Subject: Six-axis motion platform

Hello,

We build training simulators to order, each for a single customer: vehicle cabs, ship's bridges, small cockpits. We now need our own electric motion platform to put under them, one that moves in all six directions. We expect to sell about 30 a year.

It carries 500 kg, centred, and runs for an hour at a time. From mid-height we want at least 180 mm up and down, 200 mm forward, back and to each side, and 12° of roll, pitch and yaw either way, one direction at a time. Speeds of 250 mm/s and 20°/s are enough. Each cab is different, so we need a mounting face of at least 1.8 x 1.8 m that we can drill ourselves.

Parked, the top must be no higher than 1,050 mm, so that people can board from our standard steps. The machine has to stand within 2.5 x 2.5 m and weigh no more than 650 kg, because many training rooms are upstairs. It bolts to our usual floor anchors: M20, two rows 2,050 mm apart, three in each row at 838 mm pitch.

The rooms are indoors, but often dusty. The supply is 400 V three-phase with neutral, 16 A, and you may count on 6.5 kW. Our simulation computer sends poses over Ethernet. The emergency stop must follow EN 60204-1: a controlled stop, then power off. The platform must not sink when the power goes. The customer's technician should be able to change a motor without a crane.

This is a mid-priced product: cost counts, but not ahead of reliability. We are a small machine-building shop. There is no money for moulds or dies, and two fitters do all the assembly.

Regards

---

**Getting 400 mm of stroke under a low deck**

The brief asks for six directions, 360 mm of heave and a top no higher than 1,050 mm. Stacked slides and tilting frames would make each lower stage carry all those above it. I choose six equal legs between two frames, so that every leg shares the load and one leg design is made 180 times a year.

The joints take 166 mm of height at each end, from floor to foot pin and from top pin to deck. Upright legs don't fit: my leg is 936 mm between pins when parked, and 936 + 332 = 1,268 mm. So the legs lean. The feet stand in three pairs 968 mm from the centre, the top joints in three pairs 715 mm from it, 190 mm apart within each pair. Each leg then covers 712 mm sideways and 608 mm upward, at 40.5°, and the deck parks at 940 mm.

A 300 mm stroke would give a leg 100 mm shorter. With 35 mm kept free before each end stop it yields only 339 mm of heave on the same circles. With 400 mm the working range is 330 mm of stroke, which gives 429 mm of heave.

A motor in line with the screw loses as well. Its 205 mm length in place of the 56 mm belt housing makes the leg 149 mm longer and parks the deck at about 1,150 mm. The motor therefore lies beside the barrel, 112 mm from the screw, and a toothed belt brings the drive across.

**What a leg must push**

Payload 500 kg, upper frame about 145 kg and an allowance of 90 kg for the legs make 735 kg. Parked, each leg carries 735 x 9.81 / (6 x sin 40.5°) = 1.85 kN. At 200 mm of sway the worst leg takes 0.26 of the weight vertically, so 0.26 x 7.2 kN x 1,019 / 878 = 2.2 kN along its axis.

I take a 1 kW servo of 3.18 N m, 9.5 N m peak, and a ball screw of 25 mm with 10 mm lead. Driven 1:1 at 90% efficiency it gives 1.8 kN, too little even parked. Pulleys of 24 and 36 teeth make 6.67 mm of travel per motor turn: 2.7 kN rated, 8.1 kN peak and 333 mm/s at 3,000 rpm. A leg never moves faster than the deck does in a straight line, so 250 mm/s is safe in every pose. For rotation, 20°/s at the top joints' 721 mm radius is 252 mm/s.

The 4 N m brake sits in the motor. Holding 2.2 kN takes 2.2 x 6.67 / 2π = 2.3 N m. The screw runs in two angular contact bearings back to back, clamped by a steel cover with six M5 screws. At peak each of these screws takes 8.1 / 6 = 1.35 kN.

The thrust runs from rod to piston, nut, screw, bearings, cover, block, motor plate, belt housing and tail clevis. The barrel guides the piston, takes the front stop and holds the threads of the tie screws, which carry a leg's pull. That is little load for its section, so it can be aluminium: a stock cylinder profile, sawn, honed and tapped, with no die to pay for. The rod is a chromed steel tube of 50 mm. It isn't keyed. The top joint holds it against the screw's torque, and its small spin is the freedom that six legs need. The controller must allow for that spin, and must refuse poses that bring a leg within 20° of its top swivel's axis.

**Twelve joints, all alike**

Each end of a leg needs a swivel and a cross pin. I use one joint at both ends, hung upside down at the top: an eye stud in two preloaded tapered roller bearings, with a 20 mm pin through it. That makes 360 alike a year, with housing, stud, cap and pin turned from bar. A leg pushes sideways on the stud 72 mm above the section that bends most, which is 30 mm across. With the deck pitched 14° a leg can stand 54° off its stud's axis, so at rated thrust that is 2,700 x 0.81 x 72 / 2,651 = 59 MPa, and at peak 178 MPa. Fatigue sets the size. When the drives shake the payload sideways at their peak, with the deck level at mid-height and the legs 39° off their studs' axes, the stud sees up to 8,100 x 0.63 x 72 / 2,651 = ±139 MPa, against a lasting ±170; at 25 mm it would be ±240. Pitched 14°, the same shaking gives ±178, too much for a part that holds people up: before release the drives' peak must be set lower or the stud made thicker. The stud is 42CrMo4, with as large a fillet as the bearing's corner allows, 1 mm.

**Frames that the customer can drill**

A 10 mm steel deck 2 m square weighs 314 kg and would take the machine past 700 kg. Both frames are welded from 76 x 51 x 3 mm tube instead. Even if one long rib carried the whole payload at mid-span, it would see 4,905 x 1,898 / 4 / 14,800 = 157 MPa, against a yield of 235. That leaves out shaking and the customer's holes: fatigue at holes and welds, and where drilling is allowed, have to be worked out before release. Plates 15.9 mm thick carry the joints; they are thick enough to take the M8 threads directly. Strips along both sides of the base carry the anchor holes. Sawing, plate cutting and welding suit 30 a year. Most of the leg's own parts are turned or milled, with no castings.

**Power, stops and cables**

The drives and switchgear sit in a sheet-steel cabinet in the middle of the base, between the legs. No cable goes to the deck. Each leg's cables loop round its foot joint, tied at both ends of the loop, and follow a rib to the cabinet. Lifting at full speed from the bottom of the range takes 7.2 kN x 0.49 m/s / 0.9 = 3.9 kW. In ceaseless heave the falling load returns about 7.2 x 0.43 x 0.9 / 2 = 1.4 kW on average, so a 2 kW braking resistor stands behind the cabinet in a heat shield.

Stops come in three levels: the controller's limit 35 mm before each buffer, a magnetic switch at 30 mm, then 25 mm of polyurethane. On an emergency stop the drives ramp down, and 0.3 s later the safety relay removes torque, mains and brake supply.

**Building and servicing it**

The frames are welded and coated, then six swivels go on each. The legs are built on the bench, from screw and piston outward, and closed by four long tie screws through the tail. The cabinet is built on the base, the legs are pinned and propped, and the deck is lowered onto them. To change a belt, the machine is parked, 2 mm off its rear buffers. The motor lifts out with its pulley. The belt drops into the 22 mm under the screw's pulley and comes out through the motor's seat.

**Check against the brief**

- Payload 500 kg: met at mid-height with up to 200 mm of surge or sway, 2.2 kN against 2.7 kN rated. A tall payload on a tilted deck loads some legs more: to be tested.
- An hour's running: to be tested for motor heat. Reliability: missed by the joints' studs when the drives shake a pitched deck at their peak, until that peak is lowered or the studs are thicker; otherwise not shown, as the life of frames, screws, bearings and belts has to be worked out.
- Heave: met, ±214 mm. Surge and sway: met, ±200 mm with stroke to spare. Roll and pitch: met, 14°. Yaw: met, 16°.
- Speed: met, 333 mm/s and 26°/s.
- Mounting face: met, 2.0 x 2.0 m; the frame's tubes are drilled to suit.
- Parked height: met as drawn, 940 mm; how much of the 110 mm left the screw brakes will take has to be worked out. Floor space: met, 2.2 x 2.1 m at rest; in motion the deck sweeps 2.4 m at 200 mm of surge or sway either way, and 2.47 m at 16° of yaw. Isolator and pendant hang clear of it.
- Mass: met by estimate, about 560 kg; to be weighed.
- Anchors: met, 22 mm holes on the given pattern.
- Supply: met for steady lifting, 3.9 kW of 6.5, with 2.6 left for losses; short accelerating peaks are to be measured.
- Ethernet: met by the controller.
- Emergency stop: laid out for EN 60204-1 category 1; to be tested.
- No sinking: met with whole belts once the legs have stopped, 4 N m of brake against 2.3 at 200 mm of sway; a tall payload on a tilted deck is still to be worked out; missed if a belt breaks, until each screw has its own brake.
- Motor change without a crane: met when parked, about 4 kg with its pulley, and the belt's too. How to lower a deck that a dead motor leaves raised must be worked out before release.
- Dust: seals, wipers and filters are fitted; to be tested.
- No moulds or dies: met. Cost and assembly hours: not costed.

There are some weak spots, and I won't release the model that follows until the first is put right in it. The brake sits on the motor's side of the belt, so a broken belt frees its leg; that is why the housing has a window for checking wear. Each screw also needs its own spring-applied brake, above the pulley so that the belt still comes out; it must set as soon as the belt fails, while the other legs are stopped. The model doesn't have these brakes. Holding 2.2 kN takes 2.2 x 10 / 2π = 3.5 N m at the screw, and catching a falling leg takes more. The brake's size, the length that it adds to the leg, the way a broken belt is sensed and the current have to be worked out; the 24 V supply has only 1.4 A to spare. The passive joints have no stops and rely on the six strokes. On its brake alone a leg needs about 35 mm to stop, by estimate, so the last few millimetres fall in the buffer; the force that it then passes on has to be worked out.

design.py (build123d, millimetres) builds the pieces and their assembly, and ends with product, the parts list, where each made piece names the folder of its shop programs. Its other words: bodies: what moves as one, the first standing still; joins: how the copies of a body hold; joints: a tree, each at 0 in the pose drawn; stops: copies that meet at the end of a range; loops: pins that close a linkage; couples: gears, screws, belts and cables; cables: drawn only; order: each copy with the way it comes from, and how far; show: about six seconds of the product at work; beside: lies by the product; carries: the load of its use; yearly: how many are made in a year; spec: the ratings, loads, sizes and flows of such a product; drives: what moves each axis; tools: tool points with their payload. Part 1 of 4:

FILE: design.py
"""Six-axis electric motion platform: two tube frames, six fold-back servo cylinders, twelve swivel joints and a drive cabinet."""

import math

from build123d import *


# ---------------------------------------------------------------- frames
TUBE_H, TUBE_W, TUBE_R = 76.2, 50.8, 4
TUBE_WALL = 3
BASE_L, FRAME_W, HEIGHT = 2200, 2000, 940
BASE_RAIL_X, RAIL_AT = (BASE_L - TUBE_W) / 2, (FRAME_W - TUBE_W) / 2
BASE_RIBS_X, BASE_CROSS_Y, FOOT_RIB_R = (-335, 305, 660), 325, 870
TOP_RIBS_X, TOP_CROSS_Y, PAD_RIB_Y = (-520, -160, 380), 460, 735
BOX_RIB_Y, BOX_RIBS_X = 205, (605, 805)
PLATE_T, PLATE_LAP = 15.88, 10  # plates reach PLATE_LAP past the middle of the tubes that carry them
CORNER_LEG, EYE_IN = 193, 64
EYE_THREAD, EYE_TURNS = 24, (25, 40, 35, -10)
STRIP_W, STRIP_T, ANCHOR_D, ANCHOR_PITCH = 50, 4.76, 22, 838
LEFT_PLATE_W = 400

# ---------------------------------------------------------------- the six legs
CENTRE_X = -10
PAIR_ANGLES, FOOT_R, HEAD_R, PAIR_GAP = (60, 180, 300), 968, 715, 190
PIN_H = 74  # from a joint's plate to its pin
FOOT_Z, HEAD_Z = TUBE_H + PLATE_T, HEIGHT - TUBE_H - PLATE_T
STROKE, PARKED, LEAD = 400, 2, 10  # from buffer to buffer; parked, the piston stands just off the rear one
OVERRUN, SOFT_LIMIT = 30, 35  # so far before each buffer a switch trips, and the controller's range ends

# ---------------------------------------------------------------- swivel joint; z = 0 on its plate
FLANGE_D, FLANGE_T, FLANGE_PCD, FLANGE_SCREWS = 120, 10, 98, 6
SWIVEL_D = 70
SWIVEL_END, CAP_SEAT, CAP_SEAT_L = -49, 65, 8  # the locknut stands out of the housing for its hook spanner
TAPER_BORE, TAPER_D, TAPER_W = 30, 55, 17  # 32006 tapered roller bearings
TAPER_Z, SWIVEL_WAIST, CUP_W, RACE_D = (-15, -48), 48, 13, (44.4, 51.9)
SEAL_LAND, SEAL_W = 40, 7
STUD_END, STUD_THREAD_TO, POST_Z = -58, -46, 11
SHOULDER_R = 1  # the corner of a 32006 cone, and the fillet that it allows where the stud bends most
POST_D, EYE_W, FLAT_Z = 48, 34, 36
BUSH_D, BUSH_L, BUSH_FLANGE_D, BUSH_FLANGE_T = 23, 16.5, 30, 1.5
CAP_T, CAP_ROOM, CAP_BORE, CAP_GRIP, PRY_GAP = 4, 11, 48, 0.06, 2.5  # two screwdrivers in the gap lift the cap off
PIN_BORE, PIN_L, PIN_PLAY = 20, 80, 0.04
FORK_W, FORK_GAP = 72, 37.2
CLIP_GROOVE_D, CLIP_GROOVE_W, CLIP_T = 19, 1.3, 1.2  # DIN 471, 20 mm
CLIP_X = FORK_W / 2 + 0.1
SLIP, MILLED_SLIP, WELDED_SLIP, LEAD_IN = 0.04, 0.15, 0.3, 0.8  # play of a pilot that is turned, milled or in a weldment; lead-in chamfer
GRIP, BEARING_GRIP = 0.08, 0.02  # interference of a press fit, and of a dowel or bearing ring
CUP_SEAT, CONE_SEAT, CONE_SLIDE = TAPER_D - BEARING_GRIP, TAPER_BORE + BEARING_GRIP, TAPER_BORE - BEARING_GRIP  # the lower cone slides, so that the nut sets the preload
CAP_SKIRT = CAP_SEAT_L - PRY_GAP

# ---------------------------------------------------------------- cylinder; z runs up the leg from the foot pin, x toward the motor
SQUARE, SQUARE_R, BORE, TIE = 95, 6, 75, 76
TAIL_Z, HOUSING_Z, PLATE_Z, BLOCK_Z, BARREL_Z, NOSE_Z, NOSE_END = 56, 68, 124, 136, 176, 816, 840
EAR_R, EAR_ROOT, EAR_KNEE, TAIL_PILOT_D, PILOT_H = 22, 56, 36, 45, 3
HOUSING_W, HOUSING_END, HOUSING_CUT, HOUSING_R = 96, 192, 10, 3
EDGE = 1  # the chamfer round the belt housing's back and the front cap's face
FLOOR_Z, BELT_ROOM_W, ROOM_END, ROOM_R = 78, 63, 160, 11  # standing on this floor, the belt passes under the screw's pulley
WINDOW_X, WINDOW_W, WINDOW_L, WINDOW_RIM, WINDOW_RIM_T = 148, 16, 48, 2, 1.5  # the belt's wear is seen through this window
HOUSING_SCREWS, DOWELS = ((178, -28), (178, 28)), ((54, 40), (178, 0))
DOWEL_D, DOWEL_L, REAMING = 6, 16, 0.2
MOTOR_X, MOTOR_SQUARE, MOTOR_L = 112, 80, 205
MOTOR_PILOT, MOTOR_PCD, MOTOR_SHAFT_D, MOTOR_SHAFT_L, TENSION = 70, 90, 19, 35, 2  # 80 mm servo flange
MOTOR_FLANGE_T, MOTOR_SHOULDER_D, MOTOR_SHOULDER_Z = 12, 25, BLOCK_Z - PILOT_H
NUT_PLATE_X, NUT_PLATE_W, NUT_PLATE_ARM, NUT_PLATE_T, NUT_PLATE_R = (-39, 51), 76, 12.5, 6.35, 5  # x from the motor's axis
RECESS_PLAY, RECESS_DEPTH = 0.3, 7  # the nut plate's room in the belt housing
PLUG_X, POWER_PLUG, ENCODER_PLUG = 166, (-13, 240), (13, 300)  # y and z of each plug's mouth
BELT_PITCH, BELT_W, BELT_BACK, MOTOR_TEETH, SCREW_TEETH = 5, 20, 1.7, 24, 36  # HTD 375-5M
PULLEY_Z, PULLEY_W, PULLEY_FLANGE_D, PULLEY_FLANGE_T, HUB_D, SCREW_HUB_END, MOTOR_HUB_END = 100, 22, 43, 1.5, 34, 130, 131
END_WASHER_D, END_WASHER_T, END_SCREW_HEAD, END_SCREW_L, SHAFT_TAP = 32, 5, 13.44, 20, (16, 21)  # GB/T 891 washer, ISO 10642 M6 screw, DIN 332 DS M6 centre hole
SCREW_START = PULLEY_Z + END_WASHER_T + 1  # the shaft ends short of its washer, which so clamps the pulley on the shoulder
JOURNAL_D, THRUST_D, THRUST_W, THRUST_Z = 20, 47, 14, 138  # sealed 7204 angular contact bearings
THRUST_END, SEAL_RING_D, SEAL_RING_L = THRUST_Z + 2 * THRUST_W, 28, 20  # a ground ring is the bearings' shoulder and the seal's land
COVER_D, COVER_Z, COVER_GAP, COVER_PCD, COVER_SCREWS, NUT_ROOM_D = 70, 125, 0.5, 57, 6, 38  # the gap leaves the screws' whole pull on the outer rings
BLOCK_BORE, BLOCK_SCREWS, SPIGOT_H = 40, (76, 40), 8
BUFFER_T, REAR_BUFFER, FRONT_BUFFER = 25, (41.275, 66.675), (57.15, 69.85)  # bore and outside of polyurethane tube, 80 Shore A
BUFFER_WASHER = (34, 73, 6.35)  # bore, outside and thickness; it spreads the load of the piston's skirt
SLOT_AT, SLOT_NECK, SLOT_W, SLOT_LIP, SLOT_DEPTH = 22, 4.5, 6.5, 1.5, 6
BORE_LEAD_IN = 1  # gathers a guide band that stands open by the depth of its groove
GREASE_Z, NET_HOLE_D = 490, 12
BREATHER_Z, PORT_D = 795, 8
SCREW_PORT = 6.9  # the core of M8
NOSE_D, ROD_D, ROD_PLAY = 62, 50, 0.1
CHAMBER_D, ROD_BUSH_D, ROD_BUSH_Z, ROD_BUSH_L, THROAT_D = 57, 55, 801, 30, 51
WIPER_D, WIPER_W, WIPER_LIP_D, WIPER_LIP_T = 58, 5, 53, 2  # closed groove and its retaining lip, ISO 6195 type C
WIPER_Z = NOSE_END - WIPER_LIP_T - WIPER_W
SCREW_D, SCREW_SEAT_D, SCREW_END, TIP_D, TIP_L = 25, 17, 730, 15, 20  # SFU2510 ball screw
NUT_D, NUT_L, NUT_FLANGE_D, NUT_FLANGE_T, NUT_PCD = 40, 85, 62, 12, 51  # DIN 69051
NUT_ANGLES = (-45, 0, 45, 135, 180, 225)
PISTON_D, PISTON_L, SKIRT_BORE, SKIRT_DEPTH, NUT_SEAT_END, PISTON_RELIEF = 74, 134, 63, 19, 48, 42
BANDS_AT, BAND_W, BAND_SEAT, MAGNET_AT, MAGNET_W, MAGNET_SEAT = (3, 32), 15, 71.8, 58, 50, 67
ROD_SEAT, ROD_THREAD, ROD_THREAD_L, ROD_LOCK_AT, ROD_BORE, RELIEF = 104, 48, 20, 129, 38.1, 4
WAY_D, BYPASS_R, BYPASS_Z, BYPASS_END = 6, 28, 52, 56
GREASE_WAY_Z, GREASE_WAY_D, GREASE_ANGLE, GREASE_GROOVE_D, GREASE_GROOVE_W = 25, 4, 22.5, 68, 8
PISTON_Z = BARREL_Z + SPIGOT_H + BUFFER_T + BUFFER_WASHER[2] + PARKED
CAP_Z = PISTON_Z - PARKED + PISTON_L + STROKE + BUFFER_T + SPIGOT_H
PLUG_THREAD, PLUG_L, END_THREAD, END_L = 40, 22, 27, 32  # M40 x 1.5 and M27 x 2
COLLAR_T, COLLAR_FLATS = 8, 46
CLEVIS_H, CLEVIS_BACK, CLEVIS_TIP, CLEVIS_THROAT, CLEVIS_CUT, CLEVIS_LOCK_AT = 55, 80, 25, 34, 12, 16
GUIDE_D, GUIDE_VENT_D, GUIDE_VENT_PCD = 37.6, 4, 29
NET_T, NET_RIB, NET_PITCH, NET_RIBS, CUFF_Z, CUFF_END, LEADS_Z = 1, 0.8, 8, 10, 705, 788, (250, 372)
LEG_TIE_D, LEG_TIE_Z, TIE_W, TIE_H, TIE_FOOT_T, TIE_SCREW_AT = 22, 114, 32, 24, 6, 10
TIE_TAP, TIE_DRILL, FOOT_TIE_R = 9, 11, FOOT_R - 85
LEG_TIES = {-1: Plane((HOUSING_END, -20, LEG_TIE_Z), (0, 0, -1), (1, 0, 0)), 1: Plane((168, -HOUSING_W / 2, LEG_TIE_Z), (0, 0, -1), (0, -1, 0))}  # for each hand
TAG_L, TAG_FLAG, MOTOR_CABLE_D = 12, 24, 9
TAGS = {-1: Plane((172, -14, 205), (0, -1, 0), (0.35, 0, -1)), 1: Plane((167, -20, 205), (0, -1, 0.35), (0, -0.35, -1))}  # on the motor cable, for each hand
CUFF_ROWS = ((CUFF_Z, 102, 10), (740, 110, 20), (770, 120, 34), (CUFF_END, 104, 14))  # height, width, corner radius

# ---------------------------------------------------------------- cabinet; x from its middle, z from the floor
CABINET_X, CABINET_L, CABINET_W, CABINET_TOP = -15, 600, 610, 418
SHEET, BEND_R, TRAY_T, TRAY_R = 1.52, 2, 2.66, 3
STANDOFF_D, CLINCH_D, SHEET_HOLE = {3: 4.2, 5: 7.1}, 5.4, 6
TRAY_L, TRAY_W, TRAY_LIP_L, TRAY_LIP_H, TRAY_SCREW_Y = 664, 588, 570, 36, 240
TRAY_SCREW_X = (BASE_RIBS_X[1] - BASE_RIBS_X[0]) / 2
WALL_Z, WALL_TOP = TUBE_H + TRAY_T, CABINET_TOP - SHEET
WALL_SCREW_X, WALL_SCREW_Z = 210, 100
WALL_PLAY = 0.7  # between each lip of the tray and its wall: room for two coats of powder and the scatter of bends and welds
SHIM_W, SHIM_H, SHIM_SLOT = 30, 35, 9  # a slotted shim, picked to suit, fills that gap at each wall screw
LID_GAP, LID_H = 2, 12
GRILLE, GRILLE_CUT, GRILLE_Y, GRILLE_Z, LOUVRES = 204, 177, 118, 267, 18
LATCH_SCREWS_Z = (345, 375)
GLAND_D, GLAND_BORE, GLAND_Z, GLAND_X = 40, 28, 137, 255
RESISTOR_GLAND_X = -150
SOCKET_X = -250
PANEL = {"Mains inlet": (215, 40.5), "Remote socket": (290, 20), "Network socket": (350, 22.5)}  # z and hole in the rear wall
MOUNT_L, MOUNT_W, MOUNT_T, STANDOFF_H = 470, 540, 2.66, 16
MOUNT_POSTS = ((-222, -255), (222, -255), (-222, 255), (222, 255), (0, 20))
MOUNT_Z = TUBE_H + STANDOFF_H + MOUNT_T
DRIVE_W, DRIVE_L, DRIVE_H, DRIVE_Y, DRIVE_PITCH, DRIVE_HOLES = 56, 154, 165, -165, 72, 172
DRIVE_PLUGS = {"motor": 56, "encoder": 36, "switches": 16, "brake": -4, "bus": -24, "safety": -44, "mains": -64}  # y on a drive's face
DRIVE_SLOTS = (3, 2, 1, 0, 5, 4)  # each leg's place in the row
PLUG_H, FOOT_T = 14, 2
DIN_H, DIN_END = 7.5, 6  # EN 60715 rail: its height, and from each end to a screw
DIN_RAILS = {"Mounting rail": (0, 100, 432), "Terminal rail": (-22, 195, 90)}  # x, y and length
SWITCHGEAR = {  # rail, x, width, length, shoulder
    "Breaker": ("Mounting rail", -178, 54, 82, 48),
    "Contactor": ("Mounting rail", -126, 45, 78, 62),
    "Terminal block": ("Mounting rail", -22, 62, 60, 36),
    "Safety relay": ("Mounting rail", 34, 45, 90, 80),
    "Power supply": ("Mounting rail", 89, 60, 90, 95),
    "Controller": ("Mounting rail", 163, 84, 90, 50),
    "Neutral terminal": ("Terminal rail", -51, 8, 60, 30),
    "Fuse block": ("Terminal rail", -15, 54, 70, 45),
}
CONTACTOR_PITCH, FUSE_PITCH = 48, 9
FUSES = ("front fan", "rear fan", "drives", "brakes", "safety relay", "controller")  # the 24 V branches, from left to right
UNIT_Y, FILTER_X, FILTER_HOLES, FILTER_H = 195, -145, 130, 56
CHOPPER_X, CHOPPER_Y, CHOPPER_L, CHOPPER_W, CHOPPER_H, CHOPPER_HOLES = -20, 252, 150, 32, 110, 170
BOARD_X, BOARD_L, BOARD_W, BOARD_T, BOARD_HOLES, BOARD_POST, CHANNEL_PITCH = 115, 170, 76, 1.6, (160, 66), 10, 22
BOARD_PLUG_Y, BOARD_INLET_X, CHANNEL_X = -27, -70, -48
EARTH_X, EARTH_Y, EARTH_PITCH, EARTH_WAYS, EARTH_HOLES = -125, 28, 10, 15, 170  # the earth bar
DRIVE_EARTH = (-18, 85)  # the earth terminal on a drive's foot
STUD_FOOT, LUG_T, LUG_H, LUG_REACH = 1, 1, 12, 16
BOND_X, BOND_Z = -110, 42  # the base's earth stud behind the cabinet
EARTH_POINTS = {  # on each touchable sheet and on the base: where its stud stands, the way of its lug and the way of the stud
    "Cabinet tray-1": Plane((-262, 134, WALL_Z), (0, -1, 0), (0, 0, 1)),
    "Cabinet rear-1": Plane((SHEET - CABINET_L / 2, 94, 150), (0, -1, 0), (1, 0, 0)),
    "Cabinet lid-1": Plane((-30, -270, WALL_TOP), (1, 0, 0), (0, 0, -1)),
    "Shield rib-1": Plane((BOND_X, BASE_CROSS_Y + TUBE_W / 2, BOND_Z), (0, 0, 1), (0, 1, 0)),
    "Base rail-2": Plane((-220, RAIL_AT, TUBE_H), (-1, 0, 0), (0, 0, 1)),
}

# ---------------------------------------------------------------- braking resistor, in a heat shield on the rib behind the cabinet; x across, y up from the floor, z away from the rib
SHIELD_W, SHIELD_WING, SHIELD_T, SHIELD_R = 410, 165, 2.66, 3
SHIELD_FOOT, SHIELD_TOP, WING_FOOT, WING_TOP = 6, 375, 110, 340  # lower and upper edge of its back and of its wings' tips
SHIELD_HOLES, BOND_WINDOW = (360, 40), 50
RESISTOR_L, RESISTOR_W, RESISTOR_H, RESISTOR_Z, RESISTOR_GAP = 370, 190, 120, 247, 35
RESISTOR_HOLES, RESISTOR_FOOT_W, TERMINAL_BOX = (200, 220), 24, (60, 40, 70)
GROMMET_AT, GROMMET_D, GROMMET_RIM, GROMMET_RIM_T = (-CABINET_X - RESISTOR_GLAND_X, GLAND_Z), 36, 40, 2  # in line with the cabinet's gland
RESISTOR_LANES = {"power": (-4, 3), "cut-out": (7, 4), "earth": (8, -4), "bond": (0, -7)}  # each lead's place across and up in gland and grommet

# ---------------------------------------------------------------- operator's controls
# Both hang 0.6 to 1.9 m high outside the platform's sweep, on leads of 5 m; here they lie on the floor, their leads drawn short
CONTROLS_Y, ISOLATOR_X, PENDANT_X = 1650, -470, -330
ISOLATOR_BOX, PENDANT_BOX, BUTTON_PITCH, LEAD_Z = (100, 150, 80), (75, 110, 60), 50, 25
PLUG_REACH, SOCKET_H, SOCKET_FLOOR = 50, 16, 6

# thread: pitch, clearance hole, tap drill
THREADS = {3: (0.5, 3.4, 2.5), 4: (0.7, 4.5, 3.3), 5: (0.8, 5.5, 4.2), 6: (1, 6.6, 5), 8: (1.25, 9, 6.8)}
TAPPED = {"block": 17, "cover": 13, "barrel": 24, "piston": 16}  # depth of full thread
SINK = {5: (10, 5.5), 6: (11, 6.5), 8: (14, 9)}  # counterbores for cap screws

UP = (Align.CENTER, Align.CENTER, Align.MIN)
CUT = Mode.SUBTRACT


# ================================================================ where things stand
def polar(radius, angles):
    return [(radius * math.cos(math.radians(a)), radius * math.sin(math.radians(a))) for a in angles]


def corners(length, width):
    return [(i * length / 2, j * width / 2) for i, j in ((-1, -1), (1, -1), (1, 1), (-1, 1))]


def in_pair(angle, radius, across, z):
    """A point by the direction of a joint pair, its distance from the machine's centre, and its offset across."""
    return Vector(CENTRE_X, 0, z) + Vector(radius, across, 0).rotate(Axis.Z, angle)


HANDS = [(angle, hand) for angle in PAIR_ANGLES for hand in (-1, 1)]
FEET = [in_pair(angle, FOOT_R, hand * PAIR_GAP / 2, FOOT_Z + PIN_H) for angle, hand in HANDS]
HEADS = [in_pair(angle + 60 * hand, HEAD_R, -hand * PAIR_GAP / 2, HEAD_Z - PIN_H) for angle, hand in HANDS]
LEG_L = (HEADS[0] - FEET[0]).length
LEGS = [Plane(foot, (head - foot).cross(Vector(0, 0, hand)), head - foot) for foot, head, (_, hand) in zip(FEET, HEADS, HANDS)]
SWIVELS = [Plane(foot - Vector(0, 0, PIN_H), leg.x_dir, (0, 0, 1)) for foot, leg in zip(FEET, LEGS)] + [Plane(head + Vector(0, 0, PIN_H), leg.x_dir, (0, 0, -1)) for head, leg in zip(HEADS, LEGS)]
FLANGES = [Plane(swivel.origin, (1, 0, 0), swivel.z_dir) for swivel in SWIVELS]
FLANGE_HOLES = polar(FLANGE_PCD / 2, range(0, 360, 360 // FLANGE_SCREWS))
FOOT_TIES = [Plane(in_pair(angle, FOOT_TIE_R, 0, FOOT_Z), Vector(1, 0, 0).rotate(Axis.Z, angle), (0, 0, 1)) for angle in PAIR_ANGLES]
TIE_SCREW = Vector(TIE_SCREW_AT, 0, 0)
FOOT_TIE_HOLES = {f"{name} foot plate": tuple(tie.from_local_coords(TIE_SCREW))[:2] for name, tie in zip(("Rear", "Left", "Front"), FOOT_TIES)}
TIES = corners(TIE, TIE)
BLOCK_HOLES = corners(*BLOCK_SCREWS)
COVER_HOLES = polar(COVER_PCD / 2, range(0, 360, 360 // COVER_SCREWS))
NUT_HOLES = polar(NUT_PCD / 2, NUT_ANGLES)
GREASE_PORT = polar(NUT_PCD / 2, [GREASE_ANGLE])[0]
GREASE_WAY = Vector(1, 0, 0).rotate(Axis.Z, GREASE_ANGLE)
MOTOR_HOLES = polar(MOTOR_PCD / 2, (45, 135, 225, 315))
MOTOR_HOLE_AT = MOTOR_HOLES[0][0]
NUT_PLATE_SIDE = [(NUT_PLATE_X[1], NUT_PLATE_W / 2), (NUT_PLATE_X[0], NUT_PLATE_W / 2), (NUT_PLATE_X[0], NUT_PLATE_W / 2 - NUT_PLATE_ARM), (NUT_PLATE_X[1] - NUT_PLATE_ARM, NUT_PLATE_W / 2 - NUT_PLATE_ARM)]
GUIDE_VENTS = polar(GUIDE_VENT_PCD / 2, (0, 120, 240))
CLEVIS_Z = LEG_L - CLEVIS_BACK
ROD_Z = PISTON_Z + ROD_SEAT
ROD_L = round(CLEVIS_Z - COLLAR_T - ROD_Z, 1)
DRIVES_X = [(slot - 2.5) * DRIVE_PITCH for slot in DRIVE_SLOTS]
FOOT_RIB_X = CENTRE_X - FOOT_RIB_R
SLANT = 90 - PAIR_ANGLES[0]


def slant_y(x, radius):
    """The y at which a line across the rear right pair, so far from the centre, passes x."""
    return (radius - (x - CENTRE_X) * math.sin(math.radians(SLANT))) / math.cos(math.radians(SLANT))


# Frame members: their length between the faces that they butt on, and the mitre at each end.
BASE_LINES, TOP_LINES = (-BASE_RAIL_X, *BASE_RIBS_X, BASE_RAIL_X), (-RAIL_AT, *TOP_RIBS_X, RAIL_AT)
BAYS = {f"{frame} cross rib {letter}": lines[k : k + 2] for frame, lines in (("Base", BASE_LINES), ("Top", TOP_LINES)) for k, letter in enumerate("ABCD")}
BAYS["Cable rib"] = (FOOT_RIB_X, BASE_RIBS_X[0])
SHIELD_RIB_SHIFT = -sum(BAYS["Base cross rib B"]) / 2  # from that rib's middle to the shield's
MEMBERS = {
    "Base rail": (BASE_L - TUBE_W, -45, 45),
    "Frame rail": (FRAME_W - TUBE_W, -45, 45),
    "Long rib": (FRAME_W - 2 * TUBE_W, 0, 0),
    "Foot rib": (2 * BASE_CROSS_Y - TUBE_W, 0, 0),
    "Pad rib": (2 * BOX_RIB_Y - TUBE_W, 0, 0),
    "Slant rib": ((BASE_RIBS_X[2] - BASE_RIBS_X[1] - TUBE_W) / math.cos(math.radians(SLANT)), -SLANT, -SLANT),
    **{name: (b - a - TUBE_W, 0, 0) for name, (a, b) in BAYS.items()},
}


def joint_plate(outline, joints):
    return outline, [(joint.X, joint.Y) for joint in joints]


def flipped(points):
    return [(x, -y) for x, y in points[::-1]]


def rectangle(x0, x1, y0, y1):
    return [(x0, y0), (x1, y0), (x1, y1), (x0, y1)]


RIGHT_OUTLINE = [*((x, slant_y(x, FOOT_RIB_R - PLATE_LAP)) for x in BASE_RIBS_X[1:]), (BASE_RIBS_X[2], RAIL_AT), (BASE_RIBS_X[1], RAIL_AT)]
PAD_OUTLINE = rectangle(TOP_RIBS_X[0] - PLATE_LAP, TOP_RIBS_X[1] + PLATE_LAP, TOP_CROSS_Y - PLATE_LAP, PAD_RIB_Y + PLATE_LAP)
JOINT_PLATES = {
    "Rear foot plate": joint_plate(RIGHT_OUTLINE, FEET[0:2]),
    "Left foot plate": joint_plate(rectangle(-BASE_RAIL_X - PLATE_LAP, FOOT_RIB_X + PLATE_LAP, -LEFT_PLATE_W / 2, LEFT_PLATE_W / 2), FEET[2:4]),
    "Front foot plate": joint_plate(flipped(RIGHT_OUTLINE), FEET[4:6]),
    "Rear pad": joint_plate(PAD_OUTLINE, HEADS[1:3]),
    "Front pad": joint_plate(flipped(PAD_OUTLINE), HEADS[3:5]),
    "Right pad": joint_plate(rectangle(BOX_RIBS_X[0] - PLATE_LAP, BOX_RIBS_X[1] + PLATE_LAP, -BOX_RIB_Y - PLATE_LAP, BOX_RIB_Y + PLATE_LAP), (HEADS[5], HEADS[0])),
}
CORNER_OUTLINE = [(0, 0), (CORNER_LEG, 0), (0, CORNER_LEG)]
HOUSING_OUTLINE = [(-HOUSING_W / 2, -HOUSING_W / 2), (HOUSING_END - HOUSING_CUT, -HOUSING_W / 2), (HOUSING_END, HOUSING_CUT - HOUSING_W / 2), (HOUSING_END, HOUSING_W / 2 - HOUSING_CUT), (HOUSING_END - HOUSING_CUT, HOUSING_W / 2), (-HOUSING_W / 2, HOUSING_W / 2)]
ROOM_OUTLINE = rectangle(0, ROOM_END, -BELT_ROOM_W / 2, BELT_ROOM_W / 2)
NUT_PLATE_OUTLINE = NUT_PLATE_SIDE + flipped(NUT_PLATE_SIDE)
RECESS_OUTLINE = rectangle(*(MOTOR_X + x + way * (TENSION + RECESS_PLAY) for x, way in zip(NUT_PLATE_X, (-1, 1))), -NUT_PLATE_W / 2 - RECESS_PLAY, NUT_PLATE_W / 2 + RECESS_PLAY)
RAIL_TAPS = [(x + side * (length / 2 - DIN_END), y) for x, y, length in DIN_RAILS.values() for side in (-1, 1)]
UNIT_TAPS = [
    *((x, DRIVE_Y + side * DRIVE_HOLES / 2) for x in DRIVES_X for side in (-1, 1)),
    *((FILTER_X + side * FILTER_HOLES / 2, UNIT_Y) for side in (-1, 1)),
    *((CHOPPER_X + side * CHOPPER_HOLES / 2, CHOPPER_Y) for side in (-1, 1)),
    *((EARTH_X + side * EARTH_HOLES / 2, EARTH_Y) for side in (-1, 1)),
]
MOUNT_TAPS = UNIT_TAPS + RAIL_TAPS
BOARD_POSTS = [(BOARD_X + x, UNIT_Y + y) for x, y in corners(*BOARD_HOLES)]
RESISTOR_SCREWS = [(x, RESISTOR_Z + y) for x, y in corners(*RESISTOR_HOLES)]
SHIELD_SCREWS = [(x, TUBE_H / 2 + y) for x, y in corners(*SHIELD_HOLES)]
SHIELD_CUTS = [*((x, y, SHEET_HOLE) for x, y in SHIELD_SCREWS), (*GROMMET_AT, GROMMET_D), (-BOND_X, BOND_Z, BOND_WINDOW)]
TERMINAL_FACE = RESISTOR_GAP + RESISTOR_H - TERMINAL_BOX[2]
GUARD_STUD = Pos(GROMMET_AT[0] - RESISTOR_LANES["earth"][0] - LUG_REACH, GLAND_Z + RESISTOR_LANES["earth"][1], TERMINAL_FACE) * Rot(180, 0, 0)
TRAY_SCREWS = corners(2 * TRAY_SCREW_X, 2 * TRAY_SCREW_Y)


# ================================================================ features that many pieces share
def disc(d, z0, z1, mode=Mode.ADD):
    with Locations((0, 0, z0)):
        Cylinder(d / 2, z1 - z0, align=UP, mode=mode)


def bore(d, z0, z1, at=((0, 0),)):
    with Locations(*at):
        disc(d, z0, z1, CUT)


def slab(x0, x1, y0, y1, z0, z1, mode=Mode.ADD):
    with Locations((x0, y0, z0)):
        Box(x1 - x0, y1 - y0, z1 - z0, align=Align.MIN, mode=mode)


def groove(d, z0, z1):
    """A turned groove, down to d."""
    with BuildSketch(Plane.XY.offset(z0)) as section:
        Circle(d)
        Circle(d / 2, mode=CUT)
    extrude(section.sketch, z1 - z0, mode=CUT)


def cross_hole(d, start, way, depth):
    with Locations(Plane(start, z_dir=way)):
        Cylinder(d / 2, depth, align=UP, mode=CUT)


def drilling(d, start, way, depth):
    """A blind hole that ends in the drill's point."""
    cross_hole(d, start, way, depth)
    with Locations(Plane(start, z_dir=way).offset(depth)):
        Cone(d / 2, 0, 0.3 * d, align=UP, mode=CUT)


def tie_hole(start, way):
    """The blind M4 thread for a cable tie's screw."""
    cross_hole(4, start, way, TIE_TAP)
    cross_hole(THREADS[4][2], start, way, TIE_DRILL)


def rims(piece, *places, axis=Axis.Z):
    """The circular edges of these (diameter, place along the axis)."""
    return [edge for edge in piece.edges().filter_by(GeomType.CIRCLE) if any(abs(2 * edge.radius - d) < 0.005 and abs(edge.arc_center.dot(axis.direction) - at) < 0.005 for d, at in places)]


def square_block(z0, z1):
    with BuildSketch(Plane.XY.offset(z0)) as section:
        RectangleRounded(SQUARE, SQUARE, SQUARE_R)
    extrude(section.sketch, z1 - z0)


def housing_block(z0, z1):
    with BuildSketch(Plane.XY.offset(z0)) as section:
        Polygon(*HOUSING_OUTLINE, align=None)
        fillet(section.vertices(), HOUSING_R)
    extrude(section.sketch, z1 - z0)


def pin_bore(piece, z):
    """The reamed bore through both ears of a fork."""
    cross_hole(PIN_BORE, (-FORK_W / 2, 0, z), (1, 0, 0), FORK_W)
    chamfer(rims(piece, (PIN_BORE, -FORK_W / 2), (PIN_BORE, FORK_W / 2), axis=Axis.X), 0.5)


def make_ring(inner, outer, width):
    with BuildPart() as ring:
        disc(outer, 0, width)
        bore(inner, 0, width)
    return ring.part


# ================================================================ frames
def make_member(name):
    """A length of frame tube along x, standing on z = 0."""
    length, *mitres = MEMBERS[name]
    with BuildPart() as member:
        with BuildSketch(Plane.YZ):
            with Locations((0, TUBE_H / 2)):
                RectangleRounded(TUBE_W, TUBE_H, TUBE_R)
                RectangleRounded(TUBE_W - 2 * TUBE_WALL, TUBE_H - 2 * TUBE_WALL, TUBE_R - TUBE_WALL, mode=CUT)
        extrude(amount=length / 2 + TUBE_W, both=True)
        for end, mitre in zip((-1, 1), mitres):
            split(bisect_by=Plane((end * length / 2, 0, 0), z_dir=Vector(-end, 0, 0).rotate(Axis.Z, -mitre)))
    return member.part


def make_joint_plate(name):
    """A foot plate or pad, with two seats for swivels; z = 0 on its underside."""
    outline, seats = JOINT_PLATES[name]
    with BuildPart() as plate:
        with BuildSketch():
            Polygon(*outline, align=None)
        extrude(amount=PLATE_T)
        bore(SWIVEL_D, 0, PLATE_T, seats)
        with Locations(*seats):
            bore(8, 0, PLATE_T, FLANGE_HOLES)
        chamfer(rims(plate, (SWIVEL_D, 0 if "pad" in name else PLATE_T)), LEAD_IN)
        if name in FOOT_TIE_HOLES:
            tie_hole((*FOOT_TIE_HOLES[name], PLATE_T), (0, 0, -1))
    return plate.part


def make_corner_plate():
    with BuildPart() as plate:
        with BuildSketch():
            Polygon(*CORNER_OUTLINE, align=None)
        extrude(amount=PLATE_T)
        bore(EYE_THREAD, 0, PLATE_T, [(EYE_IN, EYE_IN)])
    return plate.part


def make_floor_strip():
    with BuildPart() as strip:
        Box(BASE_L, STRIP_W, STRIP_T, align=UP)
        with GridLocations(ANCHOR_PITCH, 0, 3, 1):
            Hole(ANCHOR_D / 2)
    return strip.part


def make_cabinet_rib():
    """A long rib with two tapped holes for the cabinet's tray."""
    with BuildPart() as rib:
        add(make_member("Long rib"))
        bore(5, TUBE_H - TUBE_WALL, TUBE_H, [(-TRAY_SCREW_Y, 0), (TRAY_SCREW_Y, 0)])
    return rib.part


def make_shield_rib():
    """The cross rib behind the cabinet, with four tapped holes for the heat shield."""
    with BuildPart() as rib:
        add(make_member("Base cross rib B"))
        for x, z in SHIELD_SCREWS:
            cross_hole(5, (SHIELD_RIB_SHIFT + x, TUBE_W / 2, z), (0, -1, 0), TUBE_WALL)
    return rib.part


def make_lifting_eye():
    """DIN 580 M24."""
    with BuildPart() as eye:
        disc(EYE_THREAD, -36, 0)
        Cone(25, 17, 16, align=UP)
        with Locations(Plane.XZ * Pos(0, 47)):
            Torus(34, 9)
    return eye.part


def make_nut(d):
    """ISO 4032. Under a lifting eye it locks the eye and makes up the thread that the plate lacks"""
    flats, height = {6: (10, 5.2), 24: (36, 21.5)}[d]
    with BuildPart() as nut:
        hexagon(flats, 0, height)
        bore(d, 0, height)
    return nut.part


# ================================================================ swivel joint
def make_swivel_housing():
    with BuildPart() as housing:
        disc(FLANGE_D, 0, FLANGE_T)
        disc(SWIVEL_D - WELDED_SLIP, SWIVEL_END + CAP_SEAT_L, 0)
        disc(CAP_SEAT, SWIVEL_END, 0)
        bore(SWIVEL_WAIST, SWIVEL_END, FLANGE_T)
        bore(CUP_SEAT, TAPER_Z[0], FLANGE_T)
        bore(CUP_SEAT, SWIVEL_END, TAPER_Z[1] + TAPER_W)
        chamfer(rims(housing, (FLANGE_D, FLANGE_T), (SWIVEL_D - WELDED_SLIP, SWIVEL_END + CAP_SEAT_L), (CAP_SEAT, SWIVEL_END), (CUP_SEAT, FLANGE_T), (CUP_SEAT, SWIVEL_END)), LEAD_IN)
        bore(THREADS[8][1], 0, FLANGE_T, FLANGE_HOLES)
    return housing.part


def make_bearing_cup():
    """z = 0 on its back, which stands on the housing's shoulder."""
    with BuildPart() as cup:
        disc(TAPER_D, 0, CUP_W)
        Cone(RACE_D[0] / 2, RACE_D[1] / 2, CUP_W, align=UP, mode=CUT)
    return cup.part


def make_bearing_cone():
    """The inner ring and its rollers as one"""
    with BuildPart() as cone:
        Cone(RACE_D[0] / 2 - 0.05, RACE_D[1] / 2 - 0.05, CUP_W, align=UP)
        disc(RACE_D[0], CUP_W, TAPER_W)
        bore(TAPER_BORE, 0, TAPER_W)
        fillet(rims(cone, (TAPER_BORE, TAPER_W)), SHOULDER_R)
    return cone.part


def make_eye_stud():
    with BuildPart() as stud:
        disc(TAPER_BORE, STUD_END, STUD_THREAD_TO)  # M30 x 1.5
        disc(CONE_SLIDE, STUD_THREAD_TO, TAPER_Z[0])
        disc(CONE_SEAT, TAPER_Z[0], TAPER_Z[0] + TAPER_W)
        disc(SEAL_LAND, TAPER_Z[0] + TAPER_W, POST_Z)
        disc(POST_D, POST_Z, PIN_H)
        chamfer(rims(stud, (TAPER_BORE, STUD_END), (SEAL_LAND, TAPER_Z[0] + TAPER_W), (POST_D, POST_Z)), LEAD_IN)
        fillet(rims(stud, (CONE_SEAT, TAPER_Z[0] + TAPER_W)), SHOULDER_R)
        with Locations((0, 0, PIN_H)):
            Sphere(POST_D / 2, arc_size1=0, align=UP)
        slab(EYE_W / 2, POST_D, -POST_D, POST_D, FLAT_Z, PIN_H + POST_D, CUT)
        slab(-POST_D, -EYE_W / 2, -POST_D, POST_D, FLAT_Z, PIN_H + POST_D, CUT)
        cross_hole(BUSH_D, (-EYE_W / 2, 0, PIN_H), (1, 0, 0), EYE_W)
        chamfer(rims(stud, (BUSH_D, -EYE_W / 2), (BUSH_D, EYE_W / 2), axis=Axis.X), LEAD_IN)
    return stud.part


def make_swivel_cap():
    """A cup over the locknut; z = 0 on the housing's end."""
    bottom, seat = -CAP_ROOM - CAP_T, CAP_SEAT - CAP_GRIP
    with BuildPart() as cap:
        disc(SWIVEL_D - 1, bottom, CAP_SKIRT)
        bore(seat, 0, CAP_SKIRT)
        bore(CAP_BORE, -CAP_ROOM, 0)
        chamfer(rims(cap, (SWIVEL_D - 1, bottom)), LEAD_IN)
        chamfer(rims(cap, (seat, CAP_SKIRT)), 0.5)
    return cap.part


def make_joint_pin():
    with BuildPart() as pin:
        disc(PIN_BORE - PIN_PLAY, -PIN_L / 2, PIN_L / 2)
        chamfer(pin.edges().filter_by(GeomType.CIRCLE), LEAD_IN)
        groove(CLIP_GROOVE_D, CLIP_X, CLIP_X + CLIP_GROOVE_W)
        groove(CLIP_GROOVE_D, -CLIP_X - CLIP_GROOVE_W, -CLIP_X)
    return pin.part


def make_eye_bush():
    """Wrapped flanged bush 20 x 23 x 16.5."""
    with BuildPart() as bush:
        disc(BUSH_FLANGE_D, 0, BUSH_FLANGE_T)
        disc(BUSH_D + GRIP, BUSH_FLANGE_T - BUSH_L, 0)
        bore(PIN_BORE, -BUSH_L, BUSH_FLANGE_T)
    return bush.part


# ================================================================ cylinder
def make_tail_clevis():
    with BuildPart() as clevis:
        with BuildSketch(Plane.YZ):
            Circle(EAR_R)
            with Locations((0, EAR_KNEE)):
                Rectangle(EAR_ROOT, TAIL_Z - EAR_KNEE, align=(Align.CENTER, Align.MIN))
            Polygon(*ear_flanks(), align=None)
        extrude(amount=FORK_W / 2, both=True)
        slab(-FORK_GAP / 2, FORK_GAP / 2, -SQUARE, SQUARE, -EAR_R, TAIL_Z, CUT)
        square_block(TAIL_Z, HOUSING_Z)
        disc(TAIL_PILOT_D - MILLED_SLIP, HOUSING_Z, HOUSING_Z + PILOT_H - 0.3)
        chamfer(rims(clevis, (TAIL_PILOT_D - MILLED_SLIP, HOUSING_Z + PILOT_H - 0.3)), 0.5)
        bore(THREADS[8][1], TAIL_Z, HOUSING_Z, TIES)
        pin_bore(clevis, 0)
    return clevis.part


def ear_flanks():
    """Where a tail ear's flanks leave its root and where they touch its round end, as (y, z)."""
    angle = math.atan2(EAR_KNEE, EAR_ROOT / 2) - math.acos(EAR_R / math.hypot(EAR_KNEE, EAR_ROOT / 2))
    y, z = EAR_R * math.cos(angle), EAR_R * math.sin(angle)
    return [(-EAR_ROOT / 2, EAR_KNEE), (-y, z), (y, z), (EAR_ROOT / 2, EAR_KNEE)]


def window(grow, z0, z1, mode=Mode.ADD):
    """The oblong of the belt's window, grown all round."""
    with BuildSketch(Plane.XY.offset(z0)) as oblong:
        with Locations((WINDOW_X, 0)):
            SlotOverall(WINDOW_L + 2 * grow, WINDOW_W + 2 * grow, rotation=90)
    extrude(oblong.sketch, z1 - z0, mode=mode)


def make_belt_housing():
    """It stays on the parked machine: the motor lifts out with its pulley, and the belt is drawn along the floor and out through the motor's seat."""
    with BuildPart() as housing:
        housing_block(HOUSING_Z, PLATE_Z)
        chamfer(housing.edges().group_by(Axis.Z)[0], EDGE)
        with BuildSketch(Plane.XY.offset(FLOOR_Z)) as room:
            Polygon(*ROOM_OUTLINE, align=None)
            fillet(room.vertices().filter_by_position(Axis.X, 1, ROOM_END), ROOM_R)
            Circle(BELT_ROOM_W / 2)
        extrude(amount=PLATE_Z - FLOOR_Z, mode=CUT)
        with BuildSketch(Plane.XY.offset(PLATE_Z - RECESS_DEPTH)) as recess:
            Polygon(*RECESS_OUTLINE, align=None)
            fillet(recess.vertices(), NUT_PLATE_R)
        extrude(amount=RECESS_DEPTH, mode=CUT)
        bore(TAIL_PILOT_D, HOUSING_Z, HOUSING_Z + PILOT_H)
        chamfer(rims(housing, (TAIL_PILOT_D, HOUSING_Z)), 0.5)
        bore(THREADS[8][1], HOUSING_Z, PLATE_Z, TIES)
        bore(THREADS[6][1], HOUSING_Z, PLATE_Z, HOUSING_SCREWS)
        bore(SINK[6][0], HOUSING_Z, HOUSING_Z + SINK[6][1], HOUSING_SCREWS)
        bore(DOWEL_D - BEARING_GRIP, PLATE_Z - DOWEL_L / 2, PLATE_Z, DOWELS)
        bore(DOWEL_D - REAMING, PLATE_Z - DOWEL_L / 2 - 1, PLATE_Z, DOWELS)
        window(0, HOUSING_Z, FLOOR_Z, CUT)
        for tie in LEG_TIES.values():
            tie_hole(tie.from_local_coords(TIE_SCREW), -tie.z_dir)
    return housing.part


def make_window_plug():
    with BuildPart() as plug:
        window(WINDOW_RIM, HOUSING_Z - WINDOW_RIM_T, HOUSING_Z)
        window(GRIP / 2, HOUSING_Z, FLOOR_Z - 2)
        window(-WINDOW_RIM_T, HOUSING_Z, FLOOR_Z, CUT)
    return plug.part


def make_motor_plate():
    with BuildPart() as plate:
        housing_block(PLATE_Z, BLOCK_Z)
        bore(COVER_D, PLATE_Z, BLOCK_Z)  # the bearing cover is its pilot
        chamfer(rims(plate, (COVER_D, BLOCK_Z)), 0.5)
        with BuildSketch(Plane.XY.offset(PLATE_Z)):
            with Locations((MOTOR_X, 0)):
                SlotCenterToCenter(2 * TENSION, MOTOR_PILOT + 0.2)
                with Locations(*MOTOR_HOLES):
                    SlotCenterToCenter(2 * TENSION, THREADS[6][1])
        extrude(amount=BLOCK_Z - PLATE_Z, mode=CUT)
        bore(THREADS[8][1], PLATE_Z, BLOCK_Z, TIES)
        bore(THREADS[6][1], PLATE_Z, BLOCK_Z, BLOCK_HOLES)
        bore(SINK[6][0], PLATE_Z, PLATE_Z + SINK[6][1], BLOCK_HOLES)
        bore(6, PLATE_Z, BLOCK_Z, HOUSING_SCREWS)
        bore(DOWEL_D + 0.03, PLATE_Z, BLOCK_Z, DOWELS)
    return plate.part


def make_nut_plate():
    """A fork round the belt that takes the four motor screws. It slides in the housing's recess as the belt is tensioned, and stays there when the motor is off."""
    with BuildPart() as plate:
        with BuildSketch() as outline:
            Polygon(*NUT_PLATE_OUTLINE, align=None)
            fillet(outline.vertices(), NUT_PLATE_R)
        extrude(amount=NUT_PLATE_T)
        bore(6, 0, NUT_PLATE_T, MOTOR_HOLES)
    return plate.part


def make_bearing_block():
    top = BARREL_Z + SPIGOT_H
    with BuildPart() as block:
        square_block(BLOCK_Z, BARREL_Z)
        disc(BORE - MILLED_SLIP, BARREL_Z, top)
        bore(BLOCK_BORE, BLOCK_Z, top)
        bore(THRUST_D, BLOCK_Z, THRUST_END)
        chamfer(rims(block, (THRUST_D, BLOCK_Z), (BORE - MILLED_SLIP, top), (BLOCK_BORE, top)), 0.5)
        bore(THREADS[8][1], BLOCK_Z, BARREL_Z, TIES)
        for d, depth, holes in ((6, TAPPED["block"], BLOCK_HOLES), (5, TAPPED["cover"], COVER_HOLES)):
            bore(d, BLOCK_Z, BLOCK_Z + depth, holes)
            bore(THREADS[d][2], BLOCK_Z, BLOCK_Z + depth + 3, holes)
    return block.part


def make_bearing_cover():
    """Its spigot clamps both outer rings against the block's shoulder; its flange stays clear of the block."""
    rim, spigot = COVER_D - MILLED_SLIP, THRUST_D - 0.1
    with BuildPart() as cover:
        disc(rim, COVER_Z, BLOCK_Z - COVER_GAP)
        disc(spigot, COVER_Z, THRUST_Z)
        bore(NUT_ROOM_D, COVER_Z, THRUST_Z)
        chamfer(rims(cover, (rim, COVER_Z), (spigot, THRUST_Z)), 0.5)
        bore(THREADS[5][1], COVER_Z, BLOCK_Z, COVER_HOLES)
        bore(SINK[5][0], COVER_Z, COVER_Z + SINK[5][1], COVER_HOLES)
    return cover.part


def barrel_section(bore_d=BORE):
    """The cylinder extrusion: a honed bore, four screw ports and two switch slots on each face."""
    with BuildSketch() as section:
        RectangleRounded(SQUARE, SQUARE, SQUARE_R)
        Circle(bore_d / 2, mode=CUT)
        with Locations(*TIES):
            Circle(SCREW_PORT / 2, mode=CUT)
        with PolarLocations(SQUARE / 2, 4):
            with Locations((0, -SLOT_AT), (0, SLOT_AT)):
                Rectangle(2 * SLOT_DEPTH, SLOT_NECK, mode=CUT)
                with Locations((-(SLOT_DEPTH + SLOT_LIP) / 2, 0)):
                    Rectangle(SLOT_DEPTH - SLOT_LIP, SLOT_W, mode=CUT)
    return section.sketch


def make_barrel():
    with BuildPart() as barrel:
        with Locations((0, 0, BARREL_Z)):
            add(extrude(barrel_section(), CAP_Z - BARREL_Z, mode=Mode.PRIVATE))
        chamfer(rims(barrel, (BORE, BARREL_Z), (BORE, CAP_Z)), BORE_LEAD_IN)
        bore(8, BARREL_Z, BARREL_Z + TAPPED["barrel"], TIES)
        bore(8, CAP_Z - TAPPED["barrel"], CAP_Z, TIES)
        cross_hole(PORT_D, (0, SQUARE / 2, GREASE_Z), (0, -1, 0), SQUARE / 2)
    return barrel.part


def make_front_cap():
    foot = CAP_Z - SPIGOT_H
    with BuildPart() as cap:
        square_block(CAP_Z, NOSE_Z)
        chamfer(cap.edges().group_by(Axis.Z)[-1], EDGE)
        disc(BORE - MILLED_SLIP, foot, CAP_Z)
        disc(NOSE_D, NOSE_Z, NOSE_END)
        bore(THROAT_D, foot, NOSE_END)
        bore(CHAMBER_D, foot, ROD_BUSH_Z)
        bore(ROD_BUSH_D, foot, ROD_BUSH_Z + ROD_BUSH_L)
        bore(WIPER_LIP_D, WIPER_Z, NOSE_END)
        bore(WIPER_D, WIPER_Z, WIPER_Z + WIPER_W)
        chamfer(rims(cap, (BORE - MILLED_SLIP, foot), (NOSE_D, NOSE_END), (WIPER_LIP_D, NOSE_END), (ROD_BUSH_D, ROD_BUSH_Z)), 0.5)
        bore(THREADS[8][1], CAP_Z, NOSE_Z, TIES)
        bore(SINK[8][0], NOSE_Z - SINK[8][1], NOSE_Z, TIES)
        cross_hole(PORT_D, (SQUARE / 2, 0, BREATHER_Z), (-1, 0, 0), SQUARE / 2)
    return cap.part


def make_wiper():
    """Its heel is folded into the cap's groove, and its scraping edge stands out through the retaining lip."""
    with BuildPart() as wiper:
        disc(WIPER_D, 0, WIPER_W)
        with Locations((0, 0, WIPER_W)):
            Cone(WIPER_LIP_D / 2 - 0.2, ROD_D / 2 + 0.4, WIPER_LIP_T + 1, align=UP)
        bore(ROD_D - ROD_PLAY, 0, 2 * WIPER_W)
    return wiper.part


def make_buffer():
    return make_ring(*REAR_BUFFER, BUFFER_T)


def make_front_buffer():
    return make_ring(*FRONT_BUFFER, BUFFER_T)


def make_buffer_washer():
    return make_ring(*BUFFER_WASHER)

def make_piston():
    with BuildPart() as piston:
        disc(PISTON_D, 0, PISTON_L)
        bore(SKIRT_BORE, 0, SKIRT_DEPTH)
        bore(NUT_D + SLIP, SKIRT_DEPTH, NUT_SEAT_END)
        bore(PISTON_RELIEF, NUT_SEAT_END, ROD_SEAT)
        bore(ROD_THREAD + 0.4, ROD_SEAT, ROD_SEAT + RELIEF)
        bore(ROD_THREAD, ROD_SEAT, PISTON_L)  # M48 x 1.5
        bore(ROD_D, ROD_SEAT + ROD_THREAD_L - 1, PISTON_L)
        chamfer(rims(piston, (PISTON_D, 0), (PISTON_D, PISTON_L), (NUT_D + SLIP, SKIRT_DEPTH), (ROD_D, PISTON_L)), LEAD_IN)
        for at in BANDS_AT:
            groove(BAND_SEAT, at, at + BAND_W)
        groove(MAGNET_SEAT, MAGNET_AT, MAGNET_AT + MAGNET_W)
        bore(6, SKIRT_DEPTH, SKIRT_DEPTH + TAPPED["piston"], NUT_HOLES)
        bore(THREADS[6][2], SKIRT_DEPTH, SKIRT_DEPTH + TAPPED["piston"] + 3, NUT_HOLES)
        cross_hole(5, (0, PISTON_D / 2, ROD_LOCK_AT), (0, -1, 0), PISTON_D / 2)
        # Air from behind the guide bands and from the rod passes on to the breather.
        drilling(WAY_D, (0, -BYPASS_R, SKIRT_DEPTH), (0, 0, 1), BYPASS_END - SKIRT_DEPTH)
        cross_hole(WAY_D - 1, (0, -PISTON_D / 2, BYPASS_Z), (0, 1, 0), PISTON_D / 2)
        # With the rod 250 out, the groove between the bands lies under the nipple at any angle, and feeds the ball nut's port.
        groove(GREASE_GROOVE_D, GREASE_WAY_Z - GREASE_GROOVE_W / 2, GREASE_WAY_Z + GREASE_GROOVE_W / 2)
        drilling(GREASE_WAY_D, (*GREASE_PORT, SKIRT_DEPTH), (0, 0, 1), GREASE_WAY_Z + GREASE_WAY_D - SKIRT_DEPTH)
        cross_hole(GREASE_WAY_D - 1, (*GREASE_PORT, GREASE_WAY_Z), GREASE_WAY, PISTON_D / 2)
    return piston.part


def make_rod():
    with BuildPart() as rod:
        disc(ROD_THREAD, 0, ROD_THREAD_L)  # M48 x 1.5
        disc(ROD_D - ROD_PLAY, ROD_THREAD_L, ROD_L)
        groove(ROD_THREAD - 2.2, ROD_THREAD_L - RELIEF, ROD_THREAD_L)
        bore(ROD_BORE, 0, ROD_L)
        bore(PLUG_THREAD, ROD_L - PLUG_L - 3, ROD_L)  # M40 x 1.5
        chamfer(rims(rod, (ROD_THREAD, 0), (ROD_D - ROD_PLAY, ROD_L), (ROD_BORE, 0)), LEAD_IN)
    return rod.part


def make_rod_plug():
    """Closes the rod and carries the clevis; z = 0 on the rod's end."""
    with BuildPart() as plug:
        disc(PLUG_THREAD, -PLUG_L, 0)
        disc(ROD_D - 0.5, 0, COLLAR_T)
        disc(END_THREAD, COLLAR_T, COLLAR_T + END_L)
        chamfer(rims(plug, (PLUG_THREAD, -PLUG_L), (END_THREAD, COLLAR_T + END_L)), 1)
        groove(PLUG_THREAD - 2.2, -RELIEF, 0)
        groove(END_THREAD - 3, COLLAR_T, COLLAR_T + RELIEF)
        slab(-ROD_D, ROD_D, COLLAR_FLATS / 2, ROD_D, 0, COLLAR_T, CUT)
        slab(-ROD_D, ROD_D, -ROD_D, -COLLAR_FLATS / 2, 0, COLLAR_T, CUT)
    return plug.part


def make_rod_clevis():
    """z = 0 at its pin."""
    with BuildPart() as clevis:
        slab(-FORK_W / 2, FORK_W / 2, -CLEVIS_H / 2, CLEVIS_H / 2, -CLEVIS_BACK, CLEVIS_TIP)
        chamfer(clevis.edges().filter_by(Axis.X).group_by(Axis.Z)[-1], CLEVIS_CUT)
        slab(-FORK_GAP / 2, FORK_GAP / 2, -CLEVIS_H, CLEVIS_H, -CLEVIS_THROAT, CLEVIS_TIP, CUT)
        bore(END_THREAD, -CLEVIS_BACK, -CLEVIS_THROAT)
        cross_hole(6, (0, CLEVIS_H / 2, CLEVIS_LOCK_AT - CLEVIS_BACK), (0, -1, 0), CLEVIS_H / 2)
        pin_bore(clevis, 0)
    return clevis.part


def make_tip_guide():
    with BuildPart() as guide:
        disc(GUIDE_D, 0, TIP_L)
        bore(TIP_D + 0.1, 0, TIP_L)
        chamfer(rims(guide, (GUIDE_D, 0), (GUIDE_D, TIP_L), (TIP_D + 0.1, 0)), LEAD_IN)
        bore(GUIDE_VENT_D, 0, TIP_L, GUIDE_VENTS)
    return guide.part


# ================================================================ bought parts of a leg
SCREW_KEY, MOTOR_KEY = (5, 20, SCREW_START + 2), (6, 25, BLOCK_Z - MOTOR_SHAFT_L + 3)  # DIN 6885 A: width, length, z of its start


def key_plane(shaft_d, width, length, start):
    """The floor of a keyway on the +y side of a shaft."""
    return Plane((0, shaft_d / 2 - 0.6 * width, start + length / 2), (0, 0, 1), (0, 1, 0))


def make_key(width, length):
    with BuildPart() as key:
        with BuildSketch():
            SlotOverall(length, width)
        extrude(amount=width)
    return key.part


def keyway(shaft_d, width, length, start):
    with Locations(key_plane(shaft_d, width, length, start)):
        add(make_key(width, length), mode=CUT)


def centre_hole(z):
    """The thread for the end screw, in a shaft that ends at z."""
    bore(6, z, z + SHAFT_TAP[0])
    bore(THREADS[6][2], z, z + SHAFT_TAP[1])


def make_ball_screw():
    with BuildPart() as screw:
        disc(SCREW_SEAT_D, SCREW_START, SCREW_HUB_END)
        disc(JOURNAL_D, SCREW_HUB_END, THRUST_Z + 2)  # M20 x 1
        disc(JOURNAL_D + 0.01, THRUST_Z + 2, THRUST_END + SEAL_RING_L)  # k5
        disc(SCREW_D, THRUST_END + SEAL_RING_L, SCREW_END)  # the ball track isn't drawn
        disc(TIP_D, SCREW_END, SCREW_END + TIP_L + 4)
        chamfer(rims(screw, (SCREW_SEAT_D, SCREW_START), (TIP_D, SCREW_END + TIP_L + 4)), LEAD_IN)
        groove(14.3, SCREW_END + TIP_L + 0.1, SCREW_END + TIP_L + 1.2)  # DIN 471, 15 mm
        keyway(SCREW_SEAT_D, *SCREW_KEY)
        centre_hole(SCREW_START)
    return screw.part


def make_ball_nut():
    """z = 0 on the flange's seat."""
    with BuildPart() as nut:
        disc(NUT_FLANGE_D, -NUT_FLANGE_T, 0)
        slab(-NUT_FLANGE_D, NUT_FLANGE_D, -24, 24, -NUT_FLANGE_T, 0, Mode.INTERSECT)
        disc(NUT_D, 0, NUT_L - NUT_FLANGE_T)
        bore(SCREW_D + 0.1, -NUT_FLANGE_T, NUT_L)
        bore(THREADS[6][1], -NUT_FLANGE_T, 0, NUT_HOLES)
        drilling(GREASE_WAY_D, (*GREASE_PORT, 0), (0, 0, -1), NUT_FLANGE_T - GREASE_WAY_D)  # the grease port, and its way to the balls
        cross_hole(GREASE_WAY_D - 1, (0, 0, -NUT_FLANGE_T / 2), GREASE_WAY, NUT_PCD / 2)
    return nut.part


def make_seal_ring():
    with BuildPart() as ring:
        disc(SEAL_RING_D, 0, SEAL_RING_L)
        chamfer(ring.edges().filter_by(GeomType.CIRCLE), LEAD_IN)
        bore(JOURNAL_D, 0, SEAL_RING_L)
    return ring.part


def pulley_d(teeth):
    """Outside diameter of an HTD 5M pulley."""
    return teeth * BELT_PITCH / math.pi - 1.14


def toothed_rim(teeth):
    with BuildSketch(Plane.XY.offset(PULLEY_Z)) as rim:
        Circle(pulley_d(teeth) / 2)
        with PolarLocations(pulley_d(teeth) / 2 - 0.6, teeth):
            Circle(1.55, mode=CUT)
    extrude(rim.sketch, PULLEY_W)


def keyed_bore(d, key, lock_z):
    bore(d, FLOOR_Z, BLOCK_Z)
    slab(-key / 2, key / 2, 0, d / 2 + 0.4 * key + 0.3, FLOOR_Z, BLOCK_Z, CUT)
    cross_hole(5, (0, 0, lock_z), (-1, 0, 0), 2 * d)


# An end screw clamps each pulley on its shaft's shoulder; the set screw only takes up the play of the bore.
SCREW_LOCK_Z, MOTOR_LOCK_Z = PULLEY_Z + PULLEY_W - 8, MOTOR_HUB_END - 4


def make_screw_pulley():
    """The end washer lies flush in its back."""
    with BuildPart() as pulley:
        toothed_rim(SCREW_TEETH)
        disc(HUB_D, PULLEY_Z + PULLEY_W, SCREW_HUB_END)
        bore(END_WASHER_D + 1, PULLEY_Z, PULLEY_Z + END_WASHER_T)
        keyed_bore(SCREW_SEAT_D, SCREW_KEY[0], SCREW_LOCK_Z)
    return pulley.part


def make_motor_pulley():
    """The nose of its hub bears on the shaft's shoulder, clear of the motor's case."""
    with BuildPart() as pulley:
        toothed_rim(MOTOR_TEETH)
        for z in (PULLEY_Z - PULLEY_FLANGE_T, PULLEY_Z + PULLEY_W):
            disc(PULLEY_FLANGE_D, z, z + PULLEY_FLANGE_T)
        disc(HUB_D, PULLEY_Z + PULLEY_W, MOTOR_HUB_END)
        disc(MOTOR_SHOULDER_D - 1, MOTOR_HUB_END, MOTOR_SHOULDER_Z)
        keyed_bore(MOTOR_SHAFT_D, MOTOR_KEY[0], MOTOR_LOCK_Z)
    return pulley.part


def sunk_head(mode):
    """The 90 degree cone of the end screw's head, below z = 0."""
    height = (END_SCREW_HEAD - 6) / 2
    with Locations((0, 0, -height)):
        Cone(3, END_SCREW_HEAD / 2, height, align=UP, mode=mode)


def make_end_washer():
    """GB/T 891; z = 0 on its outer face."""
    with BuildPart() as washer:
        disc(END_WASHER_D, -END_WASHER_T, 0)
        bore(THREADS[6][1], -END_WASHER_T, 0)
        sunk_head(CUT)
    return washer.part


def make_end_screw():
    """ISO 10642, M6."""
    with BuildPart() as screw:
        disc(6, -END_SCREW_L, 0)
        chamfer(rims(screw, (6, -END_SCREW_L)), 0.6)
        sunk_head(Mode.ADD)
        key_socket(4, -2.5, 0)
    return screw.part
